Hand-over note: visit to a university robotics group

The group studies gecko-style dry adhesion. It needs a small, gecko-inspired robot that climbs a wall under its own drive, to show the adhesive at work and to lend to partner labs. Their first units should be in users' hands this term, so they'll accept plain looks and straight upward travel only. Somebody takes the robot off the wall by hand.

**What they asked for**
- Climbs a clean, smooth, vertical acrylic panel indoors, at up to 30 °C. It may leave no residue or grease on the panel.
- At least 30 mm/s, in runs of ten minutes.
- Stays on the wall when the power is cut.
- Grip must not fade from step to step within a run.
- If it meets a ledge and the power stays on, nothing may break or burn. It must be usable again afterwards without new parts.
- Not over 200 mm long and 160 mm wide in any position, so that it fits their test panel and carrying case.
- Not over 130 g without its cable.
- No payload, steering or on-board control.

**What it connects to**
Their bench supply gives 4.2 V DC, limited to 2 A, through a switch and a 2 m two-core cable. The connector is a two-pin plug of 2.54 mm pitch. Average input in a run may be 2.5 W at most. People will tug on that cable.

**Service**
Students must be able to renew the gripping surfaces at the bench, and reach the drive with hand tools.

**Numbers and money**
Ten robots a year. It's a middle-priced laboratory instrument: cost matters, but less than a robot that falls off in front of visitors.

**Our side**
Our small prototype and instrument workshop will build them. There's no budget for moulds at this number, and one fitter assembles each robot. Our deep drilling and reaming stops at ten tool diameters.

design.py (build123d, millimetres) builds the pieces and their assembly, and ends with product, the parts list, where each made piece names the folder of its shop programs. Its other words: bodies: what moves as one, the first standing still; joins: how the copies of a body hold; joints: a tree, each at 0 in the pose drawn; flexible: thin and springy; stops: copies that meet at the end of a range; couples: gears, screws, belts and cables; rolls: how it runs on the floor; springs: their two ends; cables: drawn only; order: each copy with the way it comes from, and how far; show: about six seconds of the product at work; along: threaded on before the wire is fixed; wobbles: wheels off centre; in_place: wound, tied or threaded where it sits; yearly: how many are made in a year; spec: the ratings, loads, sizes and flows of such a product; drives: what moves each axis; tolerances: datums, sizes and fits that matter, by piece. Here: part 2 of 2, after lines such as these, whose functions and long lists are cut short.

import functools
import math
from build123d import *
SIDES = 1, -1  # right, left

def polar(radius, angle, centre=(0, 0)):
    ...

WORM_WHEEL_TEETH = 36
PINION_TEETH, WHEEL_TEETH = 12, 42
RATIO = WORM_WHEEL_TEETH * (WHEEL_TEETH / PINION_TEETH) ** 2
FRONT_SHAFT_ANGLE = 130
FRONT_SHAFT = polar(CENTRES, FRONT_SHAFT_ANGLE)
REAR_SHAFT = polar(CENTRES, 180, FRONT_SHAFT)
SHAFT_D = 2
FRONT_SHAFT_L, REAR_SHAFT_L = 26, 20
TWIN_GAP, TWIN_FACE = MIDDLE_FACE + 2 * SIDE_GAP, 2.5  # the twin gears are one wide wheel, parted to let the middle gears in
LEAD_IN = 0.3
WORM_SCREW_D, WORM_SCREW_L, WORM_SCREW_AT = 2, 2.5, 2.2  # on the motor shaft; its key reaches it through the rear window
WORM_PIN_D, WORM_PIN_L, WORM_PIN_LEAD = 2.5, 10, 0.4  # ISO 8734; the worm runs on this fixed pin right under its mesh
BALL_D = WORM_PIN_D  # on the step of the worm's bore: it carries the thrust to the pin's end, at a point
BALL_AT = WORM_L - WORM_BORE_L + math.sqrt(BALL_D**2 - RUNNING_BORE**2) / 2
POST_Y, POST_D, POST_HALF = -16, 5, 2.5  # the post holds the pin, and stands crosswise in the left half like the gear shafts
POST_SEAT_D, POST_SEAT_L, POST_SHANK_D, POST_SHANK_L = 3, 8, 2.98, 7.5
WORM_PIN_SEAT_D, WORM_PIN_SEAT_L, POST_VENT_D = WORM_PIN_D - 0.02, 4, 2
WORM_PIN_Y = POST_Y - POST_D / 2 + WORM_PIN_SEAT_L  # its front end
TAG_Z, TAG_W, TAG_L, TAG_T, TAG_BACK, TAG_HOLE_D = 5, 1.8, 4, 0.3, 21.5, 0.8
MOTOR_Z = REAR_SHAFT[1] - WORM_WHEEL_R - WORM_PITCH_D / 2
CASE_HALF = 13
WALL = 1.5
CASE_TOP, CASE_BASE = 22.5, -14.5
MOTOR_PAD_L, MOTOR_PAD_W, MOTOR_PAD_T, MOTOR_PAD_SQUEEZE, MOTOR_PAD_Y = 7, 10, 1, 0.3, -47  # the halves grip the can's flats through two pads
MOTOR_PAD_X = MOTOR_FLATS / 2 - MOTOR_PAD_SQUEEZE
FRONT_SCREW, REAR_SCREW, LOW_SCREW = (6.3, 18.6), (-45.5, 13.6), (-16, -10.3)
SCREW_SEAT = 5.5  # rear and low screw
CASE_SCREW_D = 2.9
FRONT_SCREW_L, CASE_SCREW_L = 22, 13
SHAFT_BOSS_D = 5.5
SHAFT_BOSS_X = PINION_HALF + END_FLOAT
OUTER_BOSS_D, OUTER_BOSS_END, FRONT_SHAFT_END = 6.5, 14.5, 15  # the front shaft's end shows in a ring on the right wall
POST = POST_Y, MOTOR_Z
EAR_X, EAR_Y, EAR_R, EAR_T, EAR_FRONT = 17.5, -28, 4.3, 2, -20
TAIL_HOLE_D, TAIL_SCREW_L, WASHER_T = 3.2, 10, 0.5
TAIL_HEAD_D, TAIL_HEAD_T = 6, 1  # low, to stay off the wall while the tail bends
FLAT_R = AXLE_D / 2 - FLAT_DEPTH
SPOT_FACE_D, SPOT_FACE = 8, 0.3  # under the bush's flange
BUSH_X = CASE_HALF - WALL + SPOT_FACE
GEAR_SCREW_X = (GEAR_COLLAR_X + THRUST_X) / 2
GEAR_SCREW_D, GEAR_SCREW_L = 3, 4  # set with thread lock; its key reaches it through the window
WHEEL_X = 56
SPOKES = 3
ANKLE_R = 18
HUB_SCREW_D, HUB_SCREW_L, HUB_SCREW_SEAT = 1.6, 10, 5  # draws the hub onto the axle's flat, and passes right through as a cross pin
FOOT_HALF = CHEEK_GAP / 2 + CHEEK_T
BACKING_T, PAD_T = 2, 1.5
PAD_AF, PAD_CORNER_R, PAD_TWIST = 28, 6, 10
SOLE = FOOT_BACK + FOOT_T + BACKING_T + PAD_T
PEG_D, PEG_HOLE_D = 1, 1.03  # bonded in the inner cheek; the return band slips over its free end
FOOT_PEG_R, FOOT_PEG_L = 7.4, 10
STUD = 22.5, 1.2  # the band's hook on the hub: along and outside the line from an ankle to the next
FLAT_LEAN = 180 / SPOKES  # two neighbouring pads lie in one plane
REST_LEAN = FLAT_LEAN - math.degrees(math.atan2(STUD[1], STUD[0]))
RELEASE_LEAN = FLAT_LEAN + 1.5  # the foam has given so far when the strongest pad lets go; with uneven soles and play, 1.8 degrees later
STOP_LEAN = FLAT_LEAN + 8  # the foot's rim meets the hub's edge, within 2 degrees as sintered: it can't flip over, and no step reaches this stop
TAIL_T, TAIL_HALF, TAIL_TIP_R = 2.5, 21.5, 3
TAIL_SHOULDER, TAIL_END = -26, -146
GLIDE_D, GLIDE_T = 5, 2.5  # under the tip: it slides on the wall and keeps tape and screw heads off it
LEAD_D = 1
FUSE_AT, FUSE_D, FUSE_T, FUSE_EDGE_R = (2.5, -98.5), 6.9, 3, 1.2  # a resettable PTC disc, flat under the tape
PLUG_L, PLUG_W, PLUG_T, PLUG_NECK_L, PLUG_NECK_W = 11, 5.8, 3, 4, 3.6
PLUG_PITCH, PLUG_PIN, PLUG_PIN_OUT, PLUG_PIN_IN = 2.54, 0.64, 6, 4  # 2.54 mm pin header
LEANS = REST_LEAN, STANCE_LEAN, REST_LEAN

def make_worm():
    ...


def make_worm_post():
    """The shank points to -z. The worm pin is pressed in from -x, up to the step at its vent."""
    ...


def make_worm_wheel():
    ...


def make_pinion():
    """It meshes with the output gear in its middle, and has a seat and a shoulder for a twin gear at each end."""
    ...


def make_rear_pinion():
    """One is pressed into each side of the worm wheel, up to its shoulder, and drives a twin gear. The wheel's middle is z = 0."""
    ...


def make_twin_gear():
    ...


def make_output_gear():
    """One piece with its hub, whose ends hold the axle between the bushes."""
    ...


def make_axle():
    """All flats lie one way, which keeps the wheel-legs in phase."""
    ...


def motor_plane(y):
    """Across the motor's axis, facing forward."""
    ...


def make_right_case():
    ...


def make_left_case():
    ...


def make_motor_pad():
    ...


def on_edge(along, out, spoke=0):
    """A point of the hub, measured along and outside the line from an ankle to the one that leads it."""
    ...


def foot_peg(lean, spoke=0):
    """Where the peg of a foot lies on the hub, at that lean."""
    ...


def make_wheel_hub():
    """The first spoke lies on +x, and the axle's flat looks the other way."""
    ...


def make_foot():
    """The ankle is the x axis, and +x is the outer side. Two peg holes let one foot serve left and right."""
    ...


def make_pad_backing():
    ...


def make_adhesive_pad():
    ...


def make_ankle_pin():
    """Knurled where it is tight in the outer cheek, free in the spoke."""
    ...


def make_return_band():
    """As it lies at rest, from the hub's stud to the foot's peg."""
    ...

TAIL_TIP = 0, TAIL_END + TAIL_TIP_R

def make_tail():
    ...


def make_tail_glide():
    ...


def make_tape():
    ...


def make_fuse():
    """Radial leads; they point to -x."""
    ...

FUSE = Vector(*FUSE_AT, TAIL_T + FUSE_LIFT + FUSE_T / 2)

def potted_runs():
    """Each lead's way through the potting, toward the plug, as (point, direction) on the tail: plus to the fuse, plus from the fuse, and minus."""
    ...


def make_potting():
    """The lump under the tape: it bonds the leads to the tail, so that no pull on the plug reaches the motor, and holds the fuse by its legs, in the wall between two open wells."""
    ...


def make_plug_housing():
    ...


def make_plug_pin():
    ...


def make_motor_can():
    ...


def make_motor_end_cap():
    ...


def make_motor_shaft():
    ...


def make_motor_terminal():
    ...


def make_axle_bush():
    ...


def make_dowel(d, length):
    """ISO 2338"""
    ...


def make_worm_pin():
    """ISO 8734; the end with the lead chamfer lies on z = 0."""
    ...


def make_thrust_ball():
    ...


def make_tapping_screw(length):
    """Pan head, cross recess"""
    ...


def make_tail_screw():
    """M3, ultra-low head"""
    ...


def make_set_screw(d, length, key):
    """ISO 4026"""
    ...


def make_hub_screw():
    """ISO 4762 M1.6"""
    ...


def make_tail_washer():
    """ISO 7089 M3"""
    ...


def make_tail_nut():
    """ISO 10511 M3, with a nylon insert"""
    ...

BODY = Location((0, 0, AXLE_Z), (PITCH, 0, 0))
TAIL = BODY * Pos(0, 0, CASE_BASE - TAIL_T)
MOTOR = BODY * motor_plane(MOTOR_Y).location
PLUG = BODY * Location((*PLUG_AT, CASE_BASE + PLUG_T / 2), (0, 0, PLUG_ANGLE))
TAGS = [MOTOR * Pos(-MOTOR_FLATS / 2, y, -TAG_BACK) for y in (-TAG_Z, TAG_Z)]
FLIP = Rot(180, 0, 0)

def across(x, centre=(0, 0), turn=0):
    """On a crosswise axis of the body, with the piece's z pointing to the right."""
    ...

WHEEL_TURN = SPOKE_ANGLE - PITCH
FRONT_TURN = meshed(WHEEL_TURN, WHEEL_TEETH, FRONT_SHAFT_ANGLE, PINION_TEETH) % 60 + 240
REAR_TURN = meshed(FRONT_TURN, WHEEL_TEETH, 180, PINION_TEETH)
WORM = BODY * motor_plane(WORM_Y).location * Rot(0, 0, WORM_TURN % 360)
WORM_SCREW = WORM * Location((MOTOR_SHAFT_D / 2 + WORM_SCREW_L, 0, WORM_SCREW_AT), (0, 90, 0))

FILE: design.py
HUBS = [across(side * WHEEL_X, turn=WHEEL_TURN) for side in SIDES]
LEGS = [(side, hub, k) for side, hub in zip(SIDES, HUBS) for k in range(SPOKES)]
ANKLES = [hub * Rot(0, 0, -k * 360 / SPOKES) * Pos(ANKLE_R, 0, 0) * Rot(0, 0, -LEANS[k]) * Plane((0, 0, 0), (0, 0, 1), (-1, 0, 0)).location for _, hub, k in LEGS]
FEET = [ankle * Rot(0, 0, 90 - 90 * side) for ankle, (side, _, _) in zip(ANKLES, LEGS)]
SOLES = [ankle * Pos(0, 0, -SOLE) * Rot(0, 0, PAD_TWIST) for ankle in ANKLES]
OUTWARD = Rot(0, 90, 0)
INTO_FLAT = Rot(0, -90, 0)


def band_place(hub, k):
    start, end = on_edge(*STUD, k), foot_peg(LEANS[k], k)
    return hub * Pos(*start) * Rot(0, 0, math.degrees(math.atan2(end[1] - start[1], end[0] - start[0])))


if __name__ == "__main__":
    twin_gear, rear_pinion, bush, hub, foot = make_twin_gear(), make_rear_pinion(), make_axle_bush(), make_wheel_hub(), make_foot()
    backing, pad, ankle_pin, band = make_pad_backing(), make_adhesive_pad(), make_ankle_pin(), make_return_band()
    foot_pin, hub_screw, motor_pad = make_dowel(PEG_D, FOOT_PEG_L), make_hub_screw(), make_motor_pad()
    case_screw, tail_screw, washer, nut = make_tapping_screw(CASE_SCREW_L), make_tail_screw(), make_tail_washer(), make_tail_nut()
    tag, plug_pin = make_motor_terminal(), make_plug_pin()
    assembly = Compound(children=[
        BODY * make_left_case(),  # Left case-1
        BODY * make_right_case(),  # Right case-1
        across(CASE_HALF, FRONT_SCREW) * make_tapping_screw(FRONT_SCREW_L),  # Front case screw-1
        *[across(SCREW_SEAT, at) * case_screw for at in (REAR_SCREW, LOW_SCREW)],  # Case screw
        across(BUSH_X) * FLIP * bush,  # Axle bush-1
        across(-BUSH_X) * bush,  # Axle bush-2
        across(FRONT_SHAFT_END - FRONT_SHAFT_L, FRONT_SHAFT) * make_dowel(SHAFT_D, FRONT_SHAFT_L),  # Front gear shaft-1
        across(-REAR_SHAFT_L / 2, REAR_SHAFT) * make_dowel(SHAFT_D, REAR_SHAFT_L),  # Rear gear shaft-1
        MOTOR * make_motor_can(),  # Motor can-1
        MOTOR * make_motor_end_cap(),  # Motor end cap-1
        *[place * tag for place in TAGS],  # Motor terminal
        MOTOR * make_motor_shaft(),  # Motor shaft-1
        *[BODY * Location((side * MOTOR_PAD_X, MOTOR_PAD_Y, MOTOR_Z), (0, side * 90, 90)) * motor_pad for side in SIDES],  # Motor pad
        across(0, POST) * make_worm_post(),  # Worm post-1
        BODY * motor_plane(WORM_PIN_Y).location * FLIP * make_worm_pin(),  # Worm pin-1
        WORM * Location((0, 0, BALL_AT), (90, 0, 0)) * make_thrust_ball(),  # Thrust ball-1
        WORM * make_worm(),  # Worm-1
        WORM_SCREW * make_set_screw(WORM_SCREW_D, WORM_SCREW_L, 0.9),  # Worm set screw-1
        across(0, REAR_SHAFT, REAR_TURN) * make_worm_wheel(),  # Worm wheel-1
        across(0, REAR_SHAFT, REAR_TURN) * rear_pinion,  # Rear pinion-1
        across(0, REAR_SHAFT, REAR_TURN) * FLIP * rear_pinion,  # Rear pinion-2
        across(0, FRONT_SHAFT, FRONT_TURN) * make_pinion(),  # Pinion-1
        across(TWIN_GAP / 2, FRONT_SHAFT, FRONT_TURN) * twin_gear,  # Twin gear-1
        across(-TWIN_GAP / 2, FRONT_SHAFT, FRONT_TURN) * FLIP * twin_gear,  # Twin gear-2
        across(0, turn=WHEEL_TURN) * make_output_gear(),  # Output gear-1
        across(GEAR_SCREW_X, turn=WHEEL_TURN) * INTO_FLAT * Pos(0, 0, FLAT_R + GEAR_SCREW_L) * make_set_screw(GEAR_SCREW_D, GEAR_SCREW_L, 1.5),  # Gear set screw-1
        across(0, turn=WHEEL_TURN) * make_axle(),  # Axle-1
        *[place * hub for place in HUBS],  # Wheel hub
        *[place * INTO_FLAT * Pos(0, 0, HUB_SCREW_SEAT) * hub_screw for place in HUBS],  # Hub screw
        *[place * foot for place in FEET],  # Foot
        *[place * Pos(FOOT_HALF, 0, 0) * OUTWARD * ankle_pin for place in FEET],  # Ankle pin
        *[place * Pos(-FOOT_HALF, -side * FOOT_PEG_R, 0) * OUTWARD * foot_pin for place, (side, _, _) in zip(FEET, LEGS)],  # Foot peg
        *[band_place(place, k) * band for _, place, k in LEGS],  # Return band
        *[place * Pos(0, 0, PAD_T) * backing for place in SOLES],  # Pad backing
        *[place * pad for place in SOLES],  # Adhesive pad
        TAIL * make_tail(),  # Tail-1
        TAIL * Pos(*TAIL_TIP) * make_tail_glide(),  # Tail glide-1
        *[TAIL * Pos(side * EAR_X, EAR_Y, 0) * FLIP * tail_screw for side in SIDES],  # Tail screw
        *[BODY * Pos(side * EAR_X, EAR_Y, CASE_BASE + EAR_T) * washer for side in SIDES],  # Tail washer
        *[BODY * Location((side * EAR_X, EAR_Y, CASE_BASE + EAR_T + WASHER_T), (0, 0, 30)) * nut for side in SIDES],  # Tail nut
        TAIL * Pos(FUSE) * make_fuse(),  # Fuse-1
        TAIL * make_potting(),  # Potting-1
        TAIL * make_tape(),  # Tape-1
        PLUG * make_plug_housing(),  # Plug housing-1
        *[PLUG * Pos(0, side * PLUG_PITCH / 2, 0) * plug_pin for side in SIDES],  # Plug pin
    ])


# ---------------------------------------------------------------- product
def point(place, *at):
    return list((place * Pos(*at)).position)


def direction(place, *way):
    return list((place * Pos(*way)).position - place.position)


def copies(name, numbers):
    return [f"{name}-{n}" for n in numbers]


def made(folder, material, finish):
    return {"folder": folder, "material": material, "finish": finish}


RIGHT, LEFT = [1, 0, 0], [-1, 0, 0]
BODY_UP, BODY_DOWN, FORWARD, BACK = direction(BODY, 0, 0, 1), direction(BODY, 0, 0, -1), direction(BODY, 0, 1, 0), direction(BODY, 0, -1, 0)
FLAT_SIDE = direction(across(0, turn=WHEEL_TURN), -1, 0, 0)
NUMBERS = range(1, len(LEGS) + 1)
LEG_NAMES = [f"{side} %s {k + 1}" for side in ("right", "left") for k in range(SPOKES)]
FOOT_BODIES, ANKLE_JOINTS = [name % "foot" for name in LEG_NAMES], [name % "ankle" for name in LEG_NAMES]
MOTOR_NAME = "brushed DC motor 130 with side terminals, 3.7 V, 13000 rpm, 1.9 A stall"  # 3.7 mN m stalled, 0.15 A idle, 1.95 ohm
# At a friction of 0.1 the worm gives 40 % with its pin and thrust ball, and the spur stages 85 % with their bearings: 34 % in all.
# The circuit adds 0.3 to 0.43 ohm. From rest the axle gives at least 0.51 N m cold (1.76 A) and 0.43 with the winding 50 K warm (1.52 A); a step asks 0.36 at most.
RATED_TORQUE, STALL_TORQUE = 0.12, 0.43  # N m; rated: 0.8 mN m at 0.53 A
BLOCKED_TORQUE = 0.85  # N m: stalled cold with fresh grease, at 53 %; the output gear's roots then bear 112 MPa and the twin gears' 30
LOADED_RPM = 11300
PLUG_NAME = "two-pin cable plug with polarising rib, 2.54 mm pitch, 3 A"
CASE_FINISH, LEG_FINISH, GEAR_FINISH = "#454547 plastic", "#c4c2bb plastic", "#ecebe4 plastic"


def on_frame(place, at, way):
    return ["frame", point(place, *at), direction(place, *Vector(way).normalized())]


def leads(tag, bow, runs, side, finish):
    """One pole: from a motor terminal in a slack bow to the potting, and from there into the plug; one cable for each run through the potting."""
    ways = [[on_frame(TAIL, at, way) for at, way in run] for run in runs]
    ways[0][:0] = on_frame(tag, (TAG_W / 2 - TAG_L, 0, 0), (0, 0, -1)), on_frame(TAIL, *bow)
    ways[-1].append(on_frame(PLUG, (-PLUG_L, side * LEAD_D / 1.6, 0), (1, 0, 0)))
    return [{"d": LEAD_D, "finish": finish, "through": way} for way in ways]


def thrust_faces(side):
    """The milled faces of a case half that set the gears' end float."""
    places = (SHAFT_BOSS_X, FRONT_SHAFT, SHAFT_BOSS_D), (SHAFT_BOSS_X, REAR_SHAFT, SHAFT_BOSS_D), (BUSH_X, (0, 0), SPOT_FACE_D)
    return [{"at": [side * x, y, z + 0.4 * d], "place": 0.05} for x, (y, z), d in places]


def leg_steps(n, side, ankle):
    outward, inward, sole = [side, 0, 0], [-side, 0, 0], direction(ankle, 0, 0, -1)
    return [{"group": f"foot {n}", "steps": [{"put": [f"Foot-{n}"]}, {"put": [f"Foot peg-{n}"], "from": inward, "travel": 15}]},
            {"put": [f"@foot {n}"], "from": sole, "travel": 20},
            {"put": [f"Ankle pin-{n}"], "from": outward, "travel": 20}]


def wheel_steps(w, side):
    numbers = NUMBERS[(w - 1) * SPOKES:w * SPOKES]
    return [{"put": [f"Wheel hub-{w}"], "from": [side, 0, 0], "travel": 10},
            {"put": [f"Hub screw-{w}"], "from": FLAT_SIDE, "travel": 20},
            *(step for n in numbers for step in leg_steps(n, side, ANKLES[n - 1])),
            *({"put": [f"Return band-{n}"], "in_place": "opened"} for n in numbers)]


def gait(steps):
    """The landed foot stays flat while its spoke swings over it; the foot behind presses it on until its own pad lets go, and then its band swings it forward."""
    show, leans, turn = [], list(LEANS), 0
    for step in range(steps):
        stance, peeled, coming = (1 - step) % SPOKES, (2 - step) % SPOKES, -step % SPOKES
        for lean, behind, ahead in (FLAT_LEAN * 3 / 4, -RELEASE_LEAN, REST_LEAN), (FLAT_LEAN / 2, -FLAT_LEAN / 2, REST_LEAN), (0, REST_LEAN, REST_LEAN), (-FLAT_LEAN, REST_LEAN, FLAT_LEAN):
            move = leans[stance] - lean
            turn += move
            leans[stance], leans[peeled], leans[coming] = lean, behind if step else REST_LEAN, ahead
            ankles = {name: leans[k] - LEANS[k] for name, (_, _, k) in zip(ANKLE_JOINTS, LEGS)}
            show.append({"move": {"axle": turn, **ankles}, "seconds": move / FLAT_LEAN, "steady": True})
    return show


product = {
    "name": "Tri-leg gecko wall-climbing robot",
    "yearly": 10,
    "pieces": {
        "Left case": made("left_case", "PA12", CASE_FINISH),
        "Right case": made("right_case", "PA12", CASE_FINISH),
        "Worm": made("worm", "brass C360", "brass"),
        "Worm post": made("worm_post", "aluminium 7075-T6", "aluminium"),
        "Worm wheel": made("worm_wheel", "acetal (POM)", GEAR_FINISH),
        "Pinion": made("pinion", "brass C360", "brass"),
        "Rear pinion": made("rear_pinion", "brass C360", "brass"),
        "Twin gear": made("twin_gear", "acetal (POM)", GEAR_FINISH),
        "Output gear": made("output_gear", "aluminium 7075-T6", "aluminium"),
        "Axle": made("axle", "alloy steel 42CrMo4", "blackened steel"),
        "Wheel hub": made("wheel_hub", "PA12", LEG_FINISH),
        "Foot": made("foot", "PA12", LEG_FINISH),
        "Ankle pin": made("ankle_pin", "free-cutting steel 11SMnPb30", "blackened steel"),
        "Pad backing": made("pad_backing", "foam", "#161616 foam"),  # soft polyurethane foam tape, 25 % squeeze at 10 kPa
        # Dry adhesive: two-part polyurethane rubber of Shore A 10 (such as VytaFlex 10), cast on glass. Each sheet is tried twice on clean acrylic: after a press of 2.5 N
        # a pad holds at least 4 N of square pull and 3 N of shear; after 5 N, at most 6 N of pull. Climbing asks 3.5 kPa at its edge, of 6 to 9.
        # The rear pad is pulled off square, and so presses the next with 3.1 to 4.8 N (2.8 at the least, with the tilt from band and weight): grip neither runs down nor up.
        "Adhesive pad": made("adhesive_pad", "rubber", "#646464 rubber"),
        "Motor pad": made("motor_pad", "foam", "#161616 foam"),  # self-adhesive EPDM sponge
        "Tail": made("tail", "plywood", "#a9a9a7 paint"),  # birch aircraft ply, its face grain lengthwise: the tip gives 1.1 mm at the rated torque, and 3.3 as the strongest pads let go
        "Motor can": {"bought": MOTOR_NAME, "material": "steel", "finish": "zinc steel", "grams": 14.5},
        "Motor end cap": {"bought": MOTOR_NAME, "material": "PA6", "finish": "#3c3c3e plastic", "grams": 1.5},
        "Motor terminal": {"bought": MOTOR_NAME, "material": "brass", "finish": "zinc steel", "grams": 0.02},
        "Motor shaft": {"bought": MOTOR_NAME, "material": "steel", "finish": "steel", "grams": 0.9},
        "Axle bush": {"bought": "flanged plain bush 3 x 4.5 x 3, flange 7.5, plastic", "material": "filled pa6 with solid lubricant", "finish": "dark grey plastic", "grams": 0.07},
        "Front gear shaft": {"bought": f"ISO2338 {SHAFT_D}x{FRONT_SHAFT_L}"},
        "Rear gear shaft": {"bought": f"ISO2338 {SHAFT_D}x{REAR_SHAFT_L}"},
        "Foot peg": {"bought": f"ISO2338 {PEG_D}x{FOOT_PEG_L}"},
        "Worm pin": {"bought": f"hardened dowel pin {WORM_PIN_D} m6 x {WORM_PIN_L}, steel, ISO 8734", "material": "hardened steel, 60 HRC", "finish": "ground steel", "grams": 0.39},
        "Thrust ball": {"bought": f"BALL {BALL_D}"},
        "Front case screw": {"bought": f"TAPPING {CASE_SCREW_D}x{FRONT_SCREW_L}"},
        "Case screw": {"bought": f"TAPPING {CASE_SCREW_D}x{CASE_SCREW_L}"},
        "Gear set screw": {"bought": f"ISO4026 M{GEAR_SCREW_D}x{GEAR_SCREW_L}"},
        "Worm set screw": {"bought": f"ISO4026 M{WORM_SCREW_D}x{WORM_SCREW_L}"},  # set with thread lock
        "Hub screw": {"bought": f"ISO4762 M{HUB_SCREW_D}x{HUB_SCREW_L}"},  # set with thread lock
        "Tail screw": {"bought": f"ultra-low head socket screw M3x{TAIL_SCREW_L}, head {TAIL_HEAD_D} x {TAIL_HEAD_T}", "material": "steel", "finish": "zinc steel", "grams": 0.65,
                       "threads": [{"male": True, "d": 3, "pitch": 0.5, "from": [0, 0, 0], "to": [0, 0, -TAIL_SCREW_L]}]},
        "Tail washer": {"bought": "ISO7089 M3"},
        "Tail nut": {"bought": "ISO10511 M3"},
        "Return band": {"bought": "latex ring 7.9 x 0.7 (orthodontic elastic 5/16 inch, light), 0.4 N as fitted, 0.9 N at full swing", "material": "rubber NR", "finish": "black rubber", "grams": 0.015},
        "Tail glide": {"bought": f"self-adhesive nylon glide {GLIDE_D} x {GLIDE_T}", "material": "PA6", "finish": "white plastic", "grams": 0.04},
        "Fuse": {"bought": f"resettable PTC fuse, hold 0.75 A, trip 1.3 A, 6 V, 0.1 to 0.23 ohm, radial, disc {FUSE_D} x {FUSE_T} (such as 06R075B)",
                 "material": "epoxy", "finish": "yellow plastic", "grams": 0.3},
        "Potting": {"bought": "neutral-cure silicone adhesive, 1 ml", "material": "silicone", "finish": "black rubber", "grams": 1},
        "Tape": {"bought": "PVC insulating tape 19 mm, rated 105 C, two turns", "material": "PVC", "finish": "black plastic", "grams": 0.4, "flexible": True},
        "Plug housing": {"bought": PLUG_NAME, "material": "PA6", "finish": "black plastic", "grams": 0.3},
        "Plug pin": {"bought": PLUG_NAME, "material": "brass", "finish": "chrome", "grams": 0.04},
    },
    "bodies": {
        "frame": ["Left case-1"],
        "wheels": ["Axle-1", "Output gear-1", "Gear set screw-1", *copies("Wheel hub", (1, 2)), *copies("Hub screw", (1, 2)), *copies("Return band", NUMBERS)],
        "front cluster": ["Pinion-1", "Twin gear-1", "Twin gear-2"],
        "rear cluster": ["Worm wheel-1", "Rear pinion-1", "Rear pinion-2"],
        "rotor": ["Motor shaft-1", "Worm-1", "Worm set screw-1", "Thrust ball-1"],
        **{body: [f"{name}-{n}" for name in ("Foot", "Ankle pin", "Foot peg", "Pad backing", "Adhesive pad")] for n, body in zip(NUMBERS, FOOT_BODIES)},
    },
    "joins": [
        ["Axle bush-1", "Right case-1", "press"], ["Axle bush-2", "Left case-1", "press"],
        ["Front gear shaft-1", "Left case-1", "glue"], ["Rear gear shaft-1", "Left case-1", "glue"],
        ["Worm post-1", "Left case-1", "glue"], ["Worm pin-1", "Worm post-1", "press"],
        ["Motor pad-1", "Right case-1", "glue"], ["Motor pad-2", "Left case-1", "glue"],
        *(["Worm wheel-1", pinion, "press"] for pinion in copies("Rear pinion", (1, 2))), *([gear, "Pinion-1", "press"] for gear in copies("Twin gear", (1, 2))),
        *([f"{a}-{n}", f"{b}-{n}", how] for n in NUMBERS
          for a, b, how in (("Ankle pin", "Foot", "press"), ("Foot peg", "Foot", "glue"), ("Pad backing", "Foot", "glue"), ("Adhesive pad", "Pad backing", "glue"))),
        *([part, "Potting-1", "glue"] for part in ("Tail-1", "Fuse-1")),
        ["Tail glide-1", "Tail-1", "glue"], ["Tape-1", "Tail-1", "glue"], *([pin, "Plug housing-1", "press"] for pin in copies("Plug pin", (1, 2))),
    ],
    "joints": [
        {"name": "axle", "type": "hinge", "on": "frame", "moves": "wheels", "at": point(BODY, 0, 0, 0), "axis": LEFT},
        {"name": "front shaft", "type": "hinge", "on": "frame", "moves": "front cluster", "at": point(BODY, 0, *FRONT_SHAFT), "axis": LEFT},
        {"name": "rear shaft", "type": "hinge", "on": "frame", "moves": "rear cluster", "at": point(BODY, 0, *REAR_SHAFT), "axis": LEFT},
        {"name": "motor", "type": "hinge", "on": "frame", "moves": "rotor", "at": point(MOTOR, 0, 0, 0), "axis": FORWARD},
        *({"name": name, "type": "hinge", "on": "wheels", "moves": body, "at": point(ankle, 0, 0, 0), "axis": LEFT, "range": [-STOP_LEAN - LEANS[k], STOP_LEAN - LEANS[k]]}
          for name, body, ankle, (_, _, k) in zip(ANKLE_JOINTS, FOOT_BODIES, ANKLES, LEGS)),
    ],
    "stops": [{"joint": name, "at": end - LEANS[k], "between": [f"Foot-{n}", f"Wheel hub-{(n - 1) // SPOKES + 1}"]}
              for n, name, (_, _, k) in zip(NUMBERS, ANKLE_JOINTS, LEGS) for end in (-STOP_LEAN, STOP_LEAN)],
    "couples": [
        {"follows": "front shaft", "drive": "axle", "ratio": -WHEEL_TEETH / PINION_TEETH, "between": ["Pinion-1", "Output gear-1"]},
        *({"follows": "rear shaft", "drive": "front shaft", "ratio": -WHEEL_TEETH / PINION_TEETH, "between": [f"Rear pinion-{n}", f"Twin gear-{n}"]} for n in (1, 2)),
        {"follows": "motor", "drive": "rear shaft", "ratio": WORM_WHEEL_TEETH, "between": ["Worm-1", "Worm wheel-1"]},
    ],
    "springs": [{"copy": f"Return band-{n}", "from": ["wheels", point(place, *on_edge(*STUD, k))], "to": [body, point(place, *foot_peg(LEANS[k], k))]}
                for n, body, (_, place, k) in zip(NUMBERS, FOOT_BODIES, LEGS)],
    "drives": [{"joint": "axle", "by": ["Motor can-1", "Motor shaft-1"], "rated": RATED_TORQUE, "peak": STALL_TORQUE, "speed": round(6 * LOADED_RPM / RATIO)}],
    # Supply: one rail, 4.2 V DC from a bench supply limited to 2 A, through its switch and 2 m of 2 x 0.5 mm2 tether (0.14 ohm) to the plug; switching it off is the stop.
    # Motor (4 V; 0.4 A rms in climbing and 0.6 at the rated load, with a pulse of under 0.1 s and up to 1.3 A at each step; 1.5 to 1.9 A stalled), on 0.14 mm2 leads: plug, fuse, plus terminal; minus terminal, plug.
    # The PTC fuse warms over many steps, so it follows the rms current and passes the pulses. It holds 0.75 A, trips after 3 to 22 s of stall, and resets with the supply off.
    # The switch is centre-off, with a sprung reverse position to back off a snag; bands and tail climb forward only. No board, sensor or brake.
    "cables": [
        *leads(TAGS[0], ((-8, -78, TAIL_T + 6), (0.1, -1, -1)), potted_runs()[:2], 1, "black plastic"),
        *leads(TAGS[1], ((-11, -76, TAIL_T + 1.2), (0.1, -1, -0.2)), potted_runs()[2:], -1, "#7a7a7a plastic"),
    ],
    "order": [
        {"put": ["Left case-1"]},
        {"put": ["Axle bush-2", "Front gear shaft-1", "Rear gear shaft-1", "Motor pad-2"], "from": RIGHT, "travel": 30},
        {"group": "post", "steps": [{"put": ["Worm post-1"]}, {"put": ["Worm pin-1"], "from": BACK, "travel": 6}]},
        {"group": "worm", "steps": [{"put": ["Worm-1"]}, {"put": ["Worm set screw-1"], "from": direction(WORM_SCREW, 0, 0, 1), "travel": 6},
                                    {"put": ["Thrust ball-1"], "from": FORWARD, "travel": 10}, {"put": ["@post"], "from": FORWARD, "travel": 8}]},
        {"put": ["@worm"], "from": RIGHT, "travel": 25},
        # The motor's shaft clocks the post while its glue sets. The worm is set against its ball, with the can on the nose ring and the rotor at the rear of its float.
        {"put": ["Motor can-1", "Motor end cap-1", "Motor terminal-1", "Motor terminal-2", "Motor shaft-1"], "from": BACK, "travel": 25},
        # Every wheel is pressed up to its shoulder at the bench. The three clusters are meshed, and slide onto their shafts together, the axle leading.
        {"group": "front cluster", "steps": [{"put": ["Pinion-1"]}, {"put": ["Twin gear-1"], "from": RIGHT, "travel": 6}, {"put": ["Twin gear-2"], "from": LEFT, "travel": 6}]},
        {"group": "rear cluster", "steps": [{"put": ["Worm wheel-1"]}, {"put": ["Rear pinion-1"], "from": RIGHT, "travel": 6}, {"put": ["Rear pinion-2"], "from": LEFT, "travel": 6}]},
        {"group": "gear train", "steps": [{"put": ["Axle-1"]}, {"put": ["Output gear-1"], "from": RIGHT, "travel": 75}, {"put": ["Gear set screw-1"], "from": FLAT_SIDE, "travel": 6},
                                          {"put": ["@front cluster"], "from": direction(BODY, 0, *polar(1, FRONT_SHAFT_ANGLE)), "travel": 12},
                                          {"put": ["@rear cluster"], "from": BACK, "travel": 12}]},
        {"put": ["@gear train"], "from": RIGHT, "travel": 80},
        {"group": "right half", "steps": [{"put": ["Right case-1"]}, {"put": ["Axle bush-1", "Motor pad-1"], "from": LEFT, "travel": 16}]},
        # With its screws out, the right half slides along the axle, which frees the motor without taking a wheel-leg off.
        {"put": ["@right half"], "from": RIGHT, "travel": 65},
        {"put": ["Front case screw-1", "Case screw-1", "Case screw-2"], "from": RIGHT, "travel": 25},
        {"put": ["Tail-1"], "from": BODY_DOWN, "travel": 10},
        {"put": ["Tail glide-1", *copies("Tail screw", (1, 2))], "from": BODY_DOWN, "travel": 14},
        {"put": copies("Tail washer", (1, 2)), "from": BODY_UP, "travel": 10},
        {"put": copies("Tail nut", (1, 2)), "from": BODY_UP, "travel": 10},
        *wheel_steps(1, 1), *wheel_steps(2, -1),
        {"put": ["Plug housing-1", "Plug pin-1", "Plug pin-2"], "from": BODY_UP, "travel": 10},
        # The fuse comes soldered to its leads. A PTFE former holds its disc off the tail and keeps the wells open until the potting has set round its legs.
        {"put": ["Fuse-1"], "from": BODY_UP, "travel": 10},
        {"put": ["Potting-1"], "in_place": "poured"},
        {"put": ["Tape-1"], "in_place": "wound"},
        *({"put": [f"{name}-{n}"], "from": direction(ANKLES[n - 1], 0, 0, -1), "travel": 5} for name in ("Pad backing", "Adhesive pad") for n in NUMBERS),
    ],
    "rolls": {"along": [0, 1, 0], "wheels": [["axle", *copies("Adhesive pad", numbers)] for numbers in (NUMBERS[:SPOKES], NUMBERS[SPOKES:])], "driven_by": "axle", "wobbles": True},

    # The seats that set the meshes are placed from the parting face, the rear shaft and the axle. The worm's mesh has 0.1 mm of radial backlash.
    "tolerances": {
        "Left case": {"datums": [[0, 0, CASE_BASE + WALL / 2], [-SHAFT_BOSS_X - 1, *REAR_SHAFT], [-BUSH_X - 1, 0, 0]],
                      "features": [{"at": [-POST_HALF - 1, *POST], "size": "H8", "position": 0.06}, {"at": [-POST_HALF, POST_Y, MOTOR_Z + 0.4 * SHAFT_BOSS_D], "place": 0.05},
                                   {"at": [-SHAFT_BOSS_X - 1, *FRONT_SHAFT], "size": "H8", "position": 0.06}, *thrust_faces(-1)]},
        "Right case": {"datums": [[0, 0, CASE_BASE + WALL / 2], [SHAFT_BOSS_X + 1, *REAR_SHAFT], [BUSH_X + 1, 0, 0]],
                       "features": [{"at": [SHAFT_BOSS_X + 1, *FRONT_SHAFT], "size": "H8", "position": 0.06}, *thrust_faces(1)]},
        "Worm post": {"datums": [[0, POST_D / 2 - LEAD_IN, -POST_HALF], [0, POST_SHANK_D / 2, -POST_HALF - POST_SHANK_L / 2]],
                      "features": [{"at": [0, 0, 0], "d": WORM_PIN_SEAT_D, "size": "H7", "position": 0.04}]},
    },
    "show": gait(SPOKES),
    "spec": {
        "grams": 103,
        "volts": 4.2,
        "watts": 2.5,
        "loads": [{"joint": "axle", "newton_metres": BLOCKED_TORQUE},
                  {"on": "Tail-1", "newtons": round(1000 * BLOCKED_TORQUE / -TAIL_END, 1), "way": BODY_UP, "at": point(TAIL, *TAIL_TIP, 0)},  # the wall's reaction to it
                  {"on": "Adhesive pad-2", "newtons": 6, "way": [0, 0, -1], "at": point(SOLES[1], 0, 0, 0)}],  # a pad's strongest grip
    },
}
